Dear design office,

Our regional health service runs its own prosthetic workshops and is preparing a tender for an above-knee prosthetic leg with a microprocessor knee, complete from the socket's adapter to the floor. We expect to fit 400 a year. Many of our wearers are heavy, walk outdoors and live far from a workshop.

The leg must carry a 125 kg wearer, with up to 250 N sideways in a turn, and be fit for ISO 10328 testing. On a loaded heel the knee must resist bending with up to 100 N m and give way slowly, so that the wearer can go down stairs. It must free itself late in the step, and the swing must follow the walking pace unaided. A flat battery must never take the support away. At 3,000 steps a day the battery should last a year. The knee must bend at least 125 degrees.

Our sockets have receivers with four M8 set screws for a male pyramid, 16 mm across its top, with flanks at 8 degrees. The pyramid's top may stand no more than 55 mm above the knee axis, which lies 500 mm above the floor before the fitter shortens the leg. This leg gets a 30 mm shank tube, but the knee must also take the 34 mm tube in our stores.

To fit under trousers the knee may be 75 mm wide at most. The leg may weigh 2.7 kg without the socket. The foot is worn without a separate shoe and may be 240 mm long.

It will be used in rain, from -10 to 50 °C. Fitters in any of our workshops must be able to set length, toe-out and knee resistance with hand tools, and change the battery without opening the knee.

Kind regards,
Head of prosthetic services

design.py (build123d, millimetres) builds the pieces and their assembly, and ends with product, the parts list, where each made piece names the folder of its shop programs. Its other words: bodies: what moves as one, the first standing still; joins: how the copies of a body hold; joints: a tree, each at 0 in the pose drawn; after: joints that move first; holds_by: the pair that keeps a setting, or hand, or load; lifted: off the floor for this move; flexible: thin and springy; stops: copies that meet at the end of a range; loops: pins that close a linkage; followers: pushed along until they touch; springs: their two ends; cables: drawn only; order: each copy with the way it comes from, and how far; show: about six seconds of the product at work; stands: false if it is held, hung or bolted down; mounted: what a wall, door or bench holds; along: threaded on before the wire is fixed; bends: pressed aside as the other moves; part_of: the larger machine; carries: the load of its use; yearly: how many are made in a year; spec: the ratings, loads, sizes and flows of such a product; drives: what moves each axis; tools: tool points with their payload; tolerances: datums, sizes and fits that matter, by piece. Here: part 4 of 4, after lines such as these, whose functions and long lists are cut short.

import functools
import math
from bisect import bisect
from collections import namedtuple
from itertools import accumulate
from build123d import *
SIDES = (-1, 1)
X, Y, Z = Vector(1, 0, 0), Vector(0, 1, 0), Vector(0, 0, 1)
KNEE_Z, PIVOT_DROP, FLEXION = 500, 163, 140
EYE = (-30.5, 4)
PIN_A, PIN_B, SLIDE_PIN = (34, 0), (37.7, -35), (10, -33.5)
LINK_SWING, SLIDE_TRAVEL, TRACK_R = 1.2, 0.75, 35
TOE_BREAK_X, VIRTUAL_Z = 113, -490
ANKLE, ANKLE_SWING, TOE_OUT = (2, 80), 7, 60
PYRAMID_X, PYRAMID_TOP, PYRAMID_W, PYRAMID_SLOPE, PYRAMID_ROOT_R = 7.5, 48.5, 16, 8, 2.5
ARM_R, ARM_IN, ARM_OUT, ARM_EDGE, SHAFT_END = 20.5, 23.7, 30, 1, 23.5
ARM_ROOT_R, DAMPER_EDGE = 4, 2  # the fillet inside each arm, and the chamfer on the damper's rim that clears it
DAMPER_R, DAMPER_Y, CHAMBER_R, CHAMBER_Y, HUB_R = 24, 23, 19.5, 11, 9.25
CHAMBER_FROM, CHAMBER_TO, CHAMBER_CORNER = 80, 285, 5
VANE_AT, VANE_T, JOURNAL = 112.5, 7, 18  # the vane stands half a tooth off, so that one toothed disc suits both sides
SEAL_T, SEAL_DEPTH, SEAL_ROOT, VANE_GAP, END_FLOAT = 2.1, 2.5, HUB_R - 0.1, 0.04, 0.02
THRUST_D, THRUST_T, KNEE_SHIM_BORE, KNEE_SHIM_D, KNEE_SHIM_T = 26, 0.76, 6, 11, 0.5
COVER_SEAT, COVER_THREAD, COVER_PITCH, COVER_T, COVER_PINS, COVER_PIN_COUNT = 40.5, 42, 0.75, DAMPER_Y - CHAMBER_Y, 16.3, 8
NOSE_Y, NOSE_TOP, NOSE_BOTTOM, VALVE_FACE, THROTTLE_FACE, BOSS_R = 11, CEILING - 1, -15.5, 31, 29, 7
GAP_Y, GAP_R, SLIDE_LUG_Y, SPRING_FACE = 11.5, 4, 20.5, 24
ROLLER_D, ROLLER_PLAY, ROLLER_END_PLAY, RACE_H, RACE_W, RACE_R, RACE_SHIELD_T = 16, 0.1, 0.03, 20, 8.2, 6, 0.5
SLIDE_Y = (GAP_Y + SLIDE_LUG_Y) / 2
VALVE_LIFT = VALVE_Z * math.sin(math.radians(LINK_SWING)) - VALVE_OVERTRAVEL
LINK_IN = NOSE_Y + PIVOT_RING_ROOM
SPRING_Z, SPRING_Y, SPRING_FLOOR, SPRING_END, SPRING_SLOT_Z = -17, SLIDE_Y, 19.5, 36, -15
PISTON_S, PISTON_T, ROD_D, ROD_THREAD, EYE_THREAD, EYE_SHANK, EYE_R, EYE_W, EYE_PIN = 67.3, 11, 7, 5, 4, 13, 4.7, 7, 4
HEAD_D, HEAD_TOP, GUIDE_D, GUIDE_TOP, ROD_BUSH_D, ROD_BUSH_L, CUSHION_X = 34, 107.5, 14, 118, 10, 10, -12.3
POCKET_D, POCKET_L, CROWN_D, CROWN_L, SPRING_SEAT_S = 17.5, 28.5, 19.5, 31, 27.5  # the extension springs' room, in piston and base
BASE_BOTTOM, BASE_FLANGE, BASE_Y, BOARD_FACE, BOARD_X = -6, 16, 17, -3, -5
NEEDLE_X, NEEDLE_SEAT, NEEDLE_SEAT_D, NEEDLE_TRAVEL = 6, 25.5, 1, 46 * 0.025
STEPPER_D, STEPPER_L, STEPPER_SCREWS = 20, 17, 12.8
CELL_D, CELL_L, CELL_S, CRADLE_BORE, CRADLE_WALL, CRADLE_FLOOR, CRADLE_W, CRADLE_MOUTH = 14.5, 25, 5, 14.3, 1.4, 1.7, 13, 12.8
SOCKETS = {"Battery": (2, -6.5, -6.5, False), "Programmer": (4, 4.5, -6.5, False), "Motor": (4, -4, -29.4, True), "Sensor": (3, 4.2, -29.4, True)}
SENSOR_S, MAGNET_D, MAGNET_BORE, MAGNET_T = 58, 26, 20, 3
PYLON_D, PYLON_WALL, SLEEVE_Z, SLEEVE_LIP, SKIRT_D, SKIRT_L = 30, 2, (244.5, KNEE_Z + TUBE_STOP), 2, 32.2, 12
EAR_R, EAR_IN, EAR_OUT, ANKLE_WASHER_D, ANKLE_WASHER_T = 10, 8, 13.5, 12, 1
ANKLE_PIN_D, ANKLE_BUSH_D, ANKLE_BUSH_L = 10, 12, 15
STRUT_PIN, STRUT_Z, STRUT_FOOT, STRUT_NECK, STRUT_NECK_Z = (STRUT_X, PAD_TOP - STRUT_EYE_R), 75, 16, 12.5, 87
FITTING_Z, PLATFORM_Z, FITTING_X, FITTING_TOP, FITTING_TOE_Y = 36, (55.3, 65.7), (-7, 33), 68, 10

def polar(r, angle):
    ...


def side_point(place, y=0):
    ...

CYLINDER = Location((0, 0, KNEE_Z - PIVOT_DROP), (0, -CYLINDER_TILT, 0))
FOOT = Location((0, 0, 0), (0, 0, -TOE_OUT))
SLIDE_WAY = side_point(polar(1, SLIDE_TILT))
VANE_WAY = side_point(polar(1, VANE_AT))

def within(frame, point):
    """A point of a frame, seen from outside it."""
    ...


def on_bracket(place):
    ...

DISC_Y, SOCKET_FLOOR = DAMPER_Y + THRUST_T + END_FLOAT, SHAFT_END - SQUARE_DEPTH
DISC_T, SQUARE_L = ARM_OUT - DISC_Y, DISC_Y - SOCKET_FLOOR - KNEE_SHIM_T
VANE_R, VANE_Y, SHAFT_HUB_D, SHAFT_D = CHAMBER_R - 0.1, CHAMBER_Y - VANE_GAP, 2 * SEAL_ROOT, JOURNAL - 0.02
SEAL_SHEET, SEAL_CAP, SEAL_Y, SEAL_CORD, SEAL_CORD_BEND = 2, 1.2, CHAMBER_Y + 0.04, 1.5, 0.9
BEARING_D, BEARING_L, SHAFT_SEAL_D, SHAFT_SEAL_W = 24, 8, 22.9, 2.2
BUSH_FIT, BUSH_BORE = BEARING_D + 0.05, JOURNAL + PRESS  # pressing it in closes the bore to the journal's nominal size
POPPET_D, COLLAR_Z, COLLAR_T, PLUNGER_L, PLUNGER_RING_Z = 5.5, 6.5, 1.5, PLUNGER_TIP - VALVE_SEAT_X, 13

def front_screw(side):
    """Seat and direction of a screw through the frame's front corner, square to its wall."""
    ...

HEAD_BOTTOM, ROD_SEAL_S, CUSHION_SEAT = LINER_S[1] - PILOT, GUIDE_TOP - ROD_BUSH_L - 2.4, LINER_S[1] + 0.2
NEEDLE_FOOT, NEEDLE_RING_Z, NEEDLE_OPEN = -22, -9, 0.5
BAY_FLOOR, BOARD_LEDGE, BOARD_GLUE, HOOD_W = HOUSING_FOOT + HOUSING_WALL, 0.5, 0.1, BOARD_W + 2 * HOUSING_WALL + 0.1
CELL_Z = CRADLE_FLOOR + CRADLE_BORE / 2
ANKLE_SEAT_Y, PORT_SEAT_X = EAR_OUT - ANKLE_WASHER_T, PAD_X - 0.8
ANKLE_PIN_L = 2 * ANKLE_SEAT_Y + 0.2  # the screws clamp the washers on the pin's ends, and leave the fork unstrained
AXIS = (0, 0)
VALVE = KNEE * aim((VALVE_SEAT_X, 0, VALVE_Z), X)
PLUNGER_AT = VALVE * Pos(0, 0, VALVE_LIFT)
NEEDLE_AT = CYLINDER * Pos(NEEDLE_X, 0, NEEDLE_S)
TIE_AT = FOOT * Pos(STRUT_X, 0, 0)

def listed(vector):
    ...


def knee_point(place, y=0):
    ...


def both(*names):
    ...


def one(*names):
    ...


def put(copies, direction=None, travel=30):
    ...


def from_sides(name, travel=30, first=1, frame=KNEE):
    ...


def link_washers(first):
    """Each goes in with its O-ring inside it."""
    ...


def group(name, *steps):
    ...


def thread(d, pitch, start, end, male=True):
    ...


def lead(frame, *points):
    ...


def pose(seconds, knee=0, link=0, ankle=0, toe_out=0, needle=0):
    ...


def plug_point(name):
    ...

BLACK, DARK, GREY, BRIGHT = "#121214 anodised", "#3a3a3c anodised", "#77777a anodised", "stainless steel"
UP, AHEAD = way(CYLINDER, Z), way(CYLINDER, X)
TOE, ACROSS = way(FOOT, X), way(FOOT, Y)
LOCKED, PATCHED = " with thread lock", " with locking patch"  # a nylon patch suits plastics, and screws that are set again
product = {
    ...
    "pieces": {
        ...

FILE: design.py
        "Eye bush": {"bought": "PTFE-lined wrapped bush 4 x 5.5 x 6", "material": "phosphor bronze", "finish": "bronze", "grams": 0.5},
        "Ankle bush": {"bought": "wrapped bush lined with PTFE fabric, 10 x 12 x 15", "material": "phosphor bronze", "finish": "bronze",
                       "grams": 3.5},
        "Rod bush": {"bought": "sintered bronze bush 7 x 10 x 10", "material": "sintered bronze", "finish": "bronze", "grams": 2.7},
        "Piston magnet": {"bought": "NdFeB ring magnet 26 x 20 x 3, axial, nickel plated", "material": "steel DC01", "finish": "nickel",
                          "grams": 4.9},
        "Stepper": {"bought": "captive linear stepper motor, 20 mm can, 3 V 0.15 A, 0.025 mm a step, 15 N", "material": "steel DC01",
                    "finish": "zinc steel", "grams": 30},
        "Stepper rod": {"bought": "captive linear stepper motor, 20 mm can, 3 V 0.15 A, 0.025 mm a step, 15 N", "material": "stainless steel 304",
                        "finish": BRIGHT, "grams": 1.5,
                        "threads": [thread(2, 0.4, Z * 0, Z * 3.5)]},
        **{f"{name} socket": {"bought": f"JST SH {poles}-pole keyed {'side' if from_side else 'top'}-entry socket with its plug", "material": "PA6",
                              "finish": "ivory plastic", "grams": 0.2} for name, (poles, _, _, from_side) in SOCKETS.items()},
        "Battery": {"bought": "lithium primary battery pack CR14250, spiral wound, 3 V 0.65 Ah 0.5 A, with PTC, lead and plug",
                    "material": "steel DC01", "finish": "black plastic", "grams": 11},
        "Stride sensor": {"bought": "Hall cylinder switch, 3 V 5 uA, with lead and plug", "material": "PA6", "finish": "black plastic", "grams": 1},
    },
    "bodies": {
        "thigh": [*one("Knee plate", "Pyramid", "Vane shaft", "Vane seal", "Vane seal cord", "Eye pin"),
                  *both("Knee shim", "Toothed disc", "Side cap", "Hub washer", "Hub screw" + LOCKED, "Side cap screw" + PATCHED)],
        "damper": [*one("Damper body", "Partition seal", "Valve spring", "Valve gland" + LOCKED, "Gland O-ring", "Gland back-up ring",
                        "Throttle needle", "Throttle O-ring", "Throttle keeper" + LOCKED, "Check ball", "Check spring", "Filler plug" + LOCKED,
                        "Partition seal cord", "Extension bumper", "Link pin", "Link shim", "Link clip"),
                   *both("Damper cover" + LOCKED, "Cover O-ring", "Cover back-up ring", "Shaft seal", "Shaft bush", "Thrust washer",
                         "Oil compensator", "Link spring", "Slide race", "Link washer", "Pivot O-ring"),
                   *(f"Race shield-{k}" for k in (1, 2, 3, 4)), "Pivot O-ring-5", "Pivot O-ring-6"],
        "plunger": one("Valve plunger", "Stem O-ring", "Stem back-up ring"),
        "link": [*one("Front link", "Valve screw" + LOCKED), *both("Spring screw" + PATCHED, "Needle bearing"), "Link pin-2", "Link shim-2",
                 "Link clip-2", *(f"{name}-{k}" for name in ("Link washer", "Pivot O-ring") for k in (3, 4))],
        "right roller": ["Slide roller-1", "Needle bearing-5"],
        "left roller": ["Slide roller-2", "Needle bearing-6"],
        "shank": [*one("Base bracket", "Frame", "Tube clamp", "Front cover"),
                  *both("Slide pin", "Slide keeper" + LOCKED, "Frame screw" + LOCKED, "Front screw" + LOCKED, "Pivot bush", "Clamp screw" + PATCHED,
                        "Cover screw" + PATCHED), "Needle bearing-3", "Needle bearing-4"],
        "cylinder": [*one("Cylinder base", "Cylinder jacket" + LOCKED, "Cylinder liner", "Cylinder head", "Rod O-ring", "Rod bush", "Cushion needle",
                          "Cushion keeper" + LOCKED, "Umbrella valve", "Extension spring", "Inner spring", "Stepper", "Controller board",
                          "Board housing", "Battery cradle", "Battery", "Battery cap", "Stride sensor", *(f"{name} socket" for name in SOCKETS)),
                     *both("Jacket O-ring", "Liner O-ring", "Pivot screw" + LOCKED, "Stepper screw" + PATCHED, "Board screw" + PATCHED),
                     "Stem O-ring-2"],
        "rod": one("Piston", "Piston seal", "Piston magnet", "Spring guide", "Piston rod" + LOCKED, "Rod eye", "Eye bush"),
        "needle": ["Air needle-1", "Stepper rod-1", "Stem O-ring-3"],
        "pylon": [*one("Pylon", "Reducing sleeve", "Ankle adapter", "Ankle pin", "Strut pin"), *both("Ankle washer"),
                  *(f"Ankle screw{LOCKED}-{k}" for k in (1, 2, 3))],
        "strut": one("Heel strut", "Strut bush", "Tie sleeve", "Tie washer", "Tie bolt" + LOCKED, "Ankle bumper"),
        "foot": one("Foot fitting", "Ankle bush", "Keel", "Keel dowel", "Foot washer", "Foot bolt" + LOCKED, "Heel bumper", "Heel cushion",
                    "Foot shell", "Sole", "Sole plug"),
    },
    "joins": [
        ["Pyramid-1", "Knee plate-1", "press"], ["Eye pin-1", "Knee plate-1", "press"], ["Extension bumper-1", "Damper body-1", "glue"],
        # Anaerobic sealant in their threads, which they sit in as screws
        [f"Valve gland{LOCKED}-1", "Damper body-1", "glue"], [f"Filler plug{LOCKED}-1", "Damper body-1", "glue"],
        *([f"Shaft bush-{k}", f"Damper cover{LOCKED}-{k}", "press"] for k in (1, 2)),
        *([plug, "Damper body-1", "glue"] for plug in both("Oil compensator")),
        *([f"Needle bearing-{k}", seat, "press"]
          for k, seat in enumerate([*2 * one("Front link"), *2 * one("Base bracket"), *both("Slide roller")], 1)),
        *([copy, "Damper body-1", "press"] for copy in (*both("Slide race"), *(f"Race shield-{k}" for k in (1, 2, 3, 4)))),
        *([f"Slide pin-{k}", "Base bracket-1", "press"] for k in (1, 2)), *([f"Pivot bush-{k}", "Frame-1", "press"] for k in (1, 2)),
        ["Tube clamp-1", "Frame-1", "clamp"], ["Rod bush-1", "Cylinder head-1", "press"], ["Eye bush-1", "Rod eye-1", "press"],
        ["Umbrella valve-1", "Cylinder base-1", "snap"], ["Piston magnet-1", "Piston-1", "glue"],
        ["Stride sensor-1", f"Cylinder jacket{LOCKED}-1", "glue"], ["Battery-1", "Battery cradle-1", "snap"],
        *([f"{name} socket-1", "Controller board-1", "solder"] for name in SOCKETS),
        ["Controller board-1", "Board housing-1", "glue"], ["Battery cap-1", "Board housing-1", "press"],
        ["Reducing sleeve-1", "Pylon-1", "glue"], ["Pylon-1", "Ankle adapter-1", "glue"], ["Ankle bush-1", "Foot fitting-1", "press"],
        ["Strut pin-1", "Ankle adapter-1", "press"], ["Strut bush-1", "Heel strut-1", "press"],
        ["Keel dowel-1", "Foot fitting-1", "press"], ["Heel bumper-1", "Keel-1", "glue"],
        ["Heel cushion-1", "Keel-1", "glue"], ["Sole-1", "Heel cushion-1", "glue"], ["Sole-1", "Keel-1", "glue"], ["Sole-1", "Foot shell-1", "glue"],
        ["Sole plug-1", "Sole-1", "press"],
    ],
    "joints": [
        {"name": "knee", "type": "hinge", "on": "thigh", "moves": "damper", "at": knee_point(AXIS), "axis": listed(Y), "range": [0, FLEXION],
         "after": {"sensing link": 0}, "lifted": True, "holds_by": "load"},
        {"name": "sensing link", "type": "hinge", "on": "damper", "moves": "link", "at": knee_point(PIN_A), "axis": listed(Y),
         "range": [-LINK_SWING, 0], "after": {"knee": 0}},
        {"name": "link foot", "type": "hinge", "on": "link", "moves": "shank", "at": knee_point(PIN_B), "axis": listed(Y)},
        *({"name": f"{name} roller", "type": "hinge", "on": "shank", "moves": f"{name} roller", "at": knee_point(SLIDE_PIN, side * SLIDE_LUG_Y),
           "axis": listed(Y)} for name, side in zip(("right", "left"), SIDES)),
        {"name": "switch valve", "type": "slide", "on": "damper", "moves": "plunger", "at": listed(PLUNGER_AT.position), "axis": listed(X),
         "range": [-VALVE_LIFT, 0.5]},
        {"name": "cylinder pivot", "type": "hinge", "on": "shank", "moves": "cylinder", "at": listed(CYLINDER.position), "axis": listed(Y)},
        {"name": "piston", "type": "slide", "on": "cylinder", "moves": "rod", "at": listed(within(CYLINDER, Z * GUIDE_TOP)), "axis": listed(-UP)},
        {"name": "air needle", "type": "slide", "on": "cylinder", "moves": "needle", "at": listed(NEEDLE_AT.position), "axis": listed(-UP),
         "range": [-NEEDLE_OPEN, NEEDLE_TRAVEL - NEEDLE_OPEN]},
        {"name": "toe-out", "type": "hinge", "on": "shank", "moves": "pylon", "at": [0, 0, SLEEVE_Z[1]], "axis": listed(Z),
         "holds_by": ["Tube clamp-1", "Reducing sleeve-1"]},
        {"name": "ankle", "type": "hinge", "on": "pylon", "moves": "foot", "at": listed(within(FOOT, side_point(ANKLE))), "axis": listed(ACROSS),
         "range": [-ANKLE_SWING, ANKLE_SWING], "after": {"knee": 0, "sensing link": 0}, "lifted": True,
         "holds_by": ["Ankle bumper-1", "Foot fitting-1"]},
        {"name": "strut", "type": "hinge", "on": "pylon", "moves": "strut", "at": listed(within(FOOT, side_point(STRUT_PIN))),
         "axis": listed(ACROSS)},
    ],
    "loops": [{"between": ["rod", "thigh"], "at": knee_point(EYE), "axis": listed(Y)},
              *({"between": ["damper", f"{name} roller"], "type": "slot", "along": listed(SLIDE_WAY), "axis": listed(Y),
                 "at": knee_point(SLIDE_PIN, side * SLIDE_Y)} for name, side in zip(("right", "left"), SIDES)),
              {"between": ["strut", "foot"], "type": "slot", "along": listed(Z), "axis": listed(ACROSS),
               "at": listed(within(TIE_AT, Z * sum(PLATFORM_Z) / 2))}],
    "stops": [{"joint": "knee", "at": 0, "between": ["Knee plate-1", "Extension bumper-1"]},
              {"joint": "knee", "at": FLEXION, "between": ["Knee plate-1", "Damper body-1"]},
              *({"joint": "sensing link", "at": end, "between": ["Slide roller-1", "Slide race-1"]} for end in (-LINK_SWING, 0)),
              {"joint": "air needle", "at": -NEEDLE_OPEN, "between": ["Air needle-1", "Cylinder base-1"]},
              {"joint": "ankle", "at": -ANKLE_SWING, "between": ["Tie washer-1", "Foot fitting-1"]},
              {"joint": "ankle", "at": ANKLE_SWING, "between": ["Tie sleeve-1", "Foot fitting-1"]}],
    "followers": [{"joint": "switch valve", "between": ["Valve plunger-1", f"Valve screw{LOCKED}-1"], "toward": 1}],
    "bends": [["Ankle bumper-1", "Foot fitting-1"], ["Heel bumper-1", "Tie washer-1"], ["Heel bumper-1", f"Tie bolt{LOCKED}-1"]],
    "springs": [*({"copy": f"Link spring-{k}", "from": ["damper", knee_point((SPRING_FLOOR, SPRING_Z), side * SPRING_Y)],
                   "to": ["link", knee_point((SPRING_END, SPRING_Z), side * SPRING_Y)]} for k, side in enumerate(SIDES, 1)),
                {"copy": "Valve spring-1", "from": ["damper", listed(VALVE.position)], "to": ["plunger", listed(within(PLUNGER_AT, Z * COLLAR_Z))]},
                *({"copy": copy, "from": ["cylinder", listed(within(CYLINDER, Z * SPRING_SEAT_S))],
                   "to": ["rod", listed(within(CYLINDER, Z * (PISTON_S + POCKET_L)))]} for copy in one("Extension spring", "Inner spring"))],
    "drives": [{"joint": "air needle", "by": ["Stepper-1", "Stepper rod-1"], "rated": 10, "peak": 15, "speed": 5}],
    "tools": [{"on": "Sole-1", "at": listed(within(FOOT, (TOE_BREAK_X, 0, 0))), "payload_kg": 0}],
    # Supply: one rail, 3 V from the CR14250 pack, 0.32 A while the needle moves and 20 uA at rest.
    # Battery: two-core lead to the battery socket, through a reverse-polarity MOSFET.
    # Stepper: two 20 ohm coils on two MOSFET bridges, four-core lead to the motor socket; it homes on the needle's seat.
    # Stride sensor: supply, ground and signal from the sensor socket to a wake-up input of the ATtiny1614.
    # Programmer: plugged in by the fitter under the battery cap. No stop button: the stance brake needs no power.
    "cables": [
        {"d": 1.2, "finish": "red plastic",
         "through": lead(CYLINDER, ((BOARD_X - BAY_FLOOR - CELL_Z - 4, 10, CELL_S - 6), (-0.5, -0.3, -1)), (plug_point("Battery"), (1, -0.3, -0.6)))},
        {"d": 1.4, "finish": "grey plastic",
         "through": lead(CYLINDER, ((2, STEPPER_D / 2 - 0.8, BASE_BOTTOM - 14), (-0.2, 0.6, -1)), ((1, 9.5, -33), (0, -0.3, -1)),
                         ((-3.5, 6.5, -39), (-1, -0.6, 0)), (plug_point("Motor"), Z))},
        {"d": 1.2, "finish": "black plastic",
         "through": lead(CYLINDER, ((0, -19.2, SENSOR_S - 7), -Z), ((0, -18.9, 24), -Z), ((-5.5, -17.6, 10), (-0.2, 0.1, -1)),
                         ((-5.5, -16.3, -7), (0.2, 0.1, -1)), ((-1, -13.5, -22), (0.2, 0.25, -1)), ((1, -9.5, -33), (0, 0.3, -1)),
                         ((-3.5, -6.5, -39), (-1, 0.6, 0)), (plug_point("Sensor"), Z))},
    ],
    "order": [
        put("Damper body-1"), put("Partition seal cord-1", Y, 40), put("Partition seal-1", Y, 40),
        put("Check ball-1", -Y), put("Check spring-1", -Y, 40), put(both("Oil compensator"), Y, 35),
        group("vane", put("Vane shaft-1"), put("Vane seal cord-1", VANE_WAY, 15), put("Vane seal-1", VANE_WAY, 15)), put("@vane", Y, 55),
        *(step for k, side in enumerate(SIDES, 1) for step in (
            group(f"cover {k}", put(f"Damper cover{LOCKED}-{k}"), put(f"Shaft seal-{k}", -Y * side, 15), put(f"Shaft bush-{k}", -Y * side, 15),
                  put(f"Cover back-up ring-{k}", -Y * side, 10), put(f"Cover O-ring-{k}", -Y * side, 10)), put(f"@cover {k}", Y * side))),
        put("Valve spring-1", X, 40),
        group("plunger", put("Valve plunger-1"), put("Stem O-ring-1", X, 15), put("Stem back-up ring-1", X, 15)), put("@plunger", X, 40),
        group("gland", put(f"Valve gland{LOCKED}-1"), put("Gland back-up ring-1", -X, 10), put("Gland O-ring-1", -X, 10)), put("@gland", X),
        group("throttle", put("Throttle needle-1"), put("Throttle O-ring-1", X, 15)), put("@throttle", X, 40),
        put(f"Throttle keeper{LOCKED}-1", X, 20), *from_sides("Race shield", 20), *from_sides("Slide race", 20),
        put(f"Filler plug{LOCKED}-1", Z, 15), put("Extension bumper-1", Z, 15),
        group("plate", put("Knee plate-1"), put("Pyramid-1", -Z, 75)), put("@plate", Z, 60),
        *from_sides("Thrust washer", 15), *from_sides("Knee shim", 25),
        *from_sides("Toothed disc"), *from_sides("Side cap", 10), *from_sides("Hub washer", 10), *from_sides("Hub screw" + LOCKED),
        *from_sides("Side cap screw" + PATCHED, 15),
        *(step for k, side in enumerate(SIDES, 1) for step in (
            group(f"roller {k}", put(f"Slide roller-{k}"), put(f"Needle bearing-{k + 4}", Y * side, 10)), put(f"@roller {k}", Y * side, 25))),
        *from_sides("Race shield", 20, 3), put(both("Link spring"), X),
        group("link", put("Front link-1"), *from_sides("Needle bearing", 15)), put("@link", X),
        *link_washers(1), *from_sides("Pivot O-ring", 10, 5),
        put("Link pin-1", -Y, 50), put("Link shim-1", Y, 10), put("Link clip-1", X, 15),
        put(f"Valve screw{LOCKED}-1", X, 15), put(both("Spring screw" + PATCHED), X, 15),
        group("bracket", put("Base bracket-1"), *from_sides("Needle bearing", 20, 3)), put("@bracket", -Z, 40),
        *link_washers(3), put("Link pin-2", -Y, 50), put("Link shim-2", Y, 10), put("Link clip-2", X, 15),
        *from_sides("Slide pin", 25), *from_sides("Slide keeper" + LOCKED, 10),
        group("cylinder",
              put("Cylinder base-1"), put("Umbrella valve-1", UP, 10), put("Jacket O-ring-1", UP, 20), put("Liner O-ring-1", UP, 10),
              group("needle", put(["Stepper-1", "Stepper rod-1"]), put("Air needle-1", UP, 10), put("Stem O-ring-3", UP, 15)),
              put("@needle", -UP, 45), put(both("Stepper screw" + PATCHED), -UP),
              put(f"Cylinder jacket{LOCKED}-1", UP), put("Cylinder liner-1", UP, 80),
              put("Extension spring-1", UP, 80), put("Inner spring-1", UP, 80),
              group("piston", put("Piston-1"), put("Piston seal-1", UP, 30), put("Piston magnet-1", -UP, 10), put(f"Piston rod{LOCKED}-1", UP, 15),
                    put("Spring guide-1", -UP, 35)), put("@piston", UP, 50),
              group("head", put("Cylinder head-1"), put("Jacket O-ring-2", -UP, 20), put("Liner O-ring-2", -UP, 10), put("Rod O-ring-1", UP, 20),
                    put("Rod bush-1", UP, 20),
                    group("cushion", put("Cushion needle-1"), put("Stem O-ring-2", -UP, 25)), put("@cushion", UP, 40),
                    put(f"Cushion keeper{LOCKED}-1", -AHEAD, 10)), put("@head", UP, 100),
              group("eye", put("Rod eye-1"), put("Eye bush-1", Y, 15)), put("@eye", UP, 15), put("Stride sensor-1", -Y, 10),
              group("board", put("Controller board-1"), put(one(*(f"{name} socket" for name in SOCKETS)), -AHEAD, 10),
                    put("Board housing-1", -AHEAD, 15)), put("@board", -AHEAD),
              put("Battery cradle-1", -AHEAD), put(both("Board screw" + PATCHED), -AHEAD)),
        put("@cylinder", -X, 70), put("Eye pin-1", -Y, 45),
        group("frame", put("Frame-1"), *from_sides("Pivot bush", 15), put("Tube clamp-1", -Z, 50)),
        {"put": ["@frame"], "path": [[-1, 0, -6], [0, 0, -170]]},
        *from_sides("Pivot screw" + LOCKED, 20), *from_sides("Frame screw" + LOCKED, 15),
        *(put(f"Front screw{LOCKED}-{k}", -inward, 15) for k, (_, inward) in enumerate(map(front_screw, SIDES), 1)),
        put("Battery-1", -X), put("Battery cap-1", -AHEAD), put("Front cover-1", X, 70), *from_sides("Cover screw" + PATCHED, 15),
        group("foot",
              put("Foot fitting-1"), put("Ankle bush-1", ACROSS, 25), put("Keel dowel-1", -Z, 15), put("Tie sleeve-1", Z, 30),
              put("Ankle bumper-1", -Z, 25), put("Tie washer-1", -Z, 25),
              group("strut", put("Heel strut-1"), put("Strut bush-1", ACROSS, 15)), put("@strut", Z, 15), put(f"Tie bolt{LOCKED}-1", -Z, 60),
              group("keel", put("Keel-1"), put("Heel bumper-1", Z, 20), put("Heel cushion-1", -Z), put("Sole-1", -Z)), put("@keel", -Z, 40),
              put("Foot washer-1", -Z, 40), put(f"Foot bolt{LOCKED}-1", -Z, 60), put("Sole plug-1", -Z, 15), put("Foot shell-1", Z, 110),
              group("pylon", put("Ankle adapter-1"), put("Pylon-1", Z, 60), put(f"Ankle screw{LOCKED}-1", TOE, 15), put("Reducing sleeve-1", Z, 60)),
              put("@pylon", Z, 45), put("Ankle pin-1", -ACROSS, 35), *from_sides("Ankle washer", 10, frame=FOOT),
              *from_sides("Ankle screw" + LOCKED, 15, 2, FOOT), put("Strut pin-1", -ACROSS)),
        put("@foot", -Z, 60), put(both("Clamp screw" + PATCHED), -Y),
    ],
    "show": [
        pose(0.8, toe_out=TOE_OUT - 7, needle=0.5),
        *(pose(*step, TOE_OUT - 7, 0.5) for step in 2 * [(0.35, 0, 0, -4), (0.35, 65, 0, 0), (0.35, 0, 0, 0), (0.15, 0, -LINK_SWING, ANKLE_SWING),
                                                         (0.25, 12, -LINK_SWING, 0), (0.25, 0, -LINK_SWING, -2)]),
        pose(1.5, 90, -LINK_SWING, -ANKLE_SWING, TOE_OUT - 7, -0.4), pose(0.5, 125, toe_out=TOE_OUT - 7, needle=-0.4),
        pose(0.8, toe_out=TOE_OUT - 7), pose(0.5),
    ],
    "carries": [{"on": ["Sole-1"], "newtons": 1230, "way": [0, 0, 1]}],
    # The chamber's width leaves the vane 0.04 a side and grips the seals' ends, and the bushes keep half of their interference at worst.
    # The sockets' floors and the squares' ends stray no further than the shim packs make up.
    # A pressed-in race never pinches its roller, and the ankle pin is never shorter than its fork.
    "tolerances": {
        **{name: {"general": "ISO 2768-mK", "features": [{"at": [x, side * SEAL_Y, SEAL_SHEET / 2], "place": 0.02} for side in SIDES]}
           for name, x in (("Vane seal", CHAMBER_R - SEAL_CAP), ("Partition seal", SEAL_ROOT + SEAL_CAP / 2))},
        "Front link": {"general": "ISO 2768-mK",
                       "features": [{"at": [x + 6.5, side * LINK_IN, z], "place": 0.02} for x, z in (PIN_A, PIN_B) for side in SIDES]},
        "Base bracket": {"general": "ISO 2768-mK",
                         "features": [{"at": listed(side_point(on_bracket(PIN_B), side * NOSE_Y) + Z * 7), "place": 0.02} for side in SIDES]},
        "Knee plate": {"general": "ISO 2768-mK", "features": [{"at": [0, side * ARM_IN, 2 - ARM_R], "place": 0.03} for side in SIDES]},
        "Vane shaft": {"general": "ISO 2768-mK",
                       "features": [*({"at": [JOURNAL / 2 - 1.5, 0, side * SHAFT_END], "place": 0.03} for side in SIDES),
                                    *({"at": [KNEE_SHIM_D / 2 - 1, 0, side * SOCKET_FLOOR], "place": 0.05} for side in SIDES),
                                    *({"at": [SHAFT_D / 2, 0, side * (CHAMBER_Y + BEARING_L / 2)], "size": "h5"} for side in SIDES)]},
        "Toothed disc": {"general": "ISO 2768-mK", "datums": [[THRUST_D / 2 - 1, 0, 0]],
                         "features": [{"at": [KNEE_SHIM_D / 2 - 1, 0, -SQUARE_L], "place": 0.05}]},
        "Damper body": {"general": "ISO 2768-mK", "datums": [[CHAMBER_R, -CHAMBER_Y, 0], [COVER_SEAT / 2, -CHAMBER_Y - 2, 0]],
                        "features": [*({"at": [CHAMBER_R, side * CHAMBER_Y, 0], "place": 0.02} for side in SIDES),
                                     *({"at": [0, side * DAMPER_Y, DAMPER_EDGE + 0.5 - DAMPER_R], "place": 0.03} for side in SIDES),
                                     *({"at": [PIN_A[0] + 5.5, side * NOSE_Y, 0], "place": 0.02} for side in SIDES)]},
        "Damper cover" + LOCKED: {"general": "ISO 2768-mK", "datums": [[COVER_PINS, 0, 0]],
                                  "features": [{"at": [BEARING_D / 2, 0, BEARING_L / 2], "size": "H6"},
                                               {"at": [BEARING_D / 2 - 0.2, 0, BEARING_L], "place": 0.012},
                                               {"at": [0, COVER_PINS, COVER_T], "place": 0.03}]},

        "Slide race": {"general": "ISO 2768-mK",
                       "features": [{"at": [0, side * (ROLLER_D + ROLLER_PLAY) / 2, RACE_W / 2], "size": [-0.04, 0.04]} for side in SIDES]},
        "Ankle pin": {"general": "ISO 2768-mK", "datums": [[ANKLE_PIN_D / 2 - 1, 0, 0]],
                      "features": [{"at": [ANKLE_PIN_D / 2 - 1, 0, ANKLE_PIN_L], "place": 0.1}]},
        "Ankle adapter": {"general": "ISO 2768-mK",
                          "features": [{"at": listed(side_point(ANKLE, side * ANKLE_SEAT_Y) + X * ANKLE_WASHER_D / 2), "place": 0.05}
                                       for side in SIDES]},
        "Shaft bush": {"general": "ISO 2768-mK", "datums": [[JOURNAL / 2 + 1, 0, BEARING_L]],
                       "features": [{"at": [BUSH_FIT / 2, 0, BEARING_L / 2], "size": "h6"}, {"at": [JOURNAL / 2 + 1, 0, 0], "place": 0.008},
                                    {"at": [BUSH_BORE / 2, 0, BEARING_L / 2], "size": "H6"}]},
    },
    "stands": False,
    "mounted": ["Pyramid-1"],
    "part_of": "above-knee prosthesis, under the wearer's socket",
    "spec": {"grams": 2100, "size": [None, None, KNEE_Z + PYRAMID_TOP], "volts": 3, "use": "outdoor", "celsius": [-10, 50],
             "loads": [{"joint": "knee", "newton_metres": 100}],
             # Oil passes from the pressure chamber through the switch valve to the other chamber.
             "flows": [{"of": "oil", "bar": 310, "in": knee_point(polar(14, 200)), "out": knee_point(polar(14, CHAMBER_FROM + 6)),
                        "open": {"sensing link": 0}, "shut": {"sensing link": -LINK_SWING, "switch valve": -VALVE_LIFT}},
                       {"of": "air", "bar": 8, "in": listed(within(CYLINDER, (11, 0, PISTON_S - 10))),
                        "out": listed(within(CYLINDER, (12, 0, HEAD_BOTTOM - 0.6))), "open": {"air needle": 0.5}}]},
}
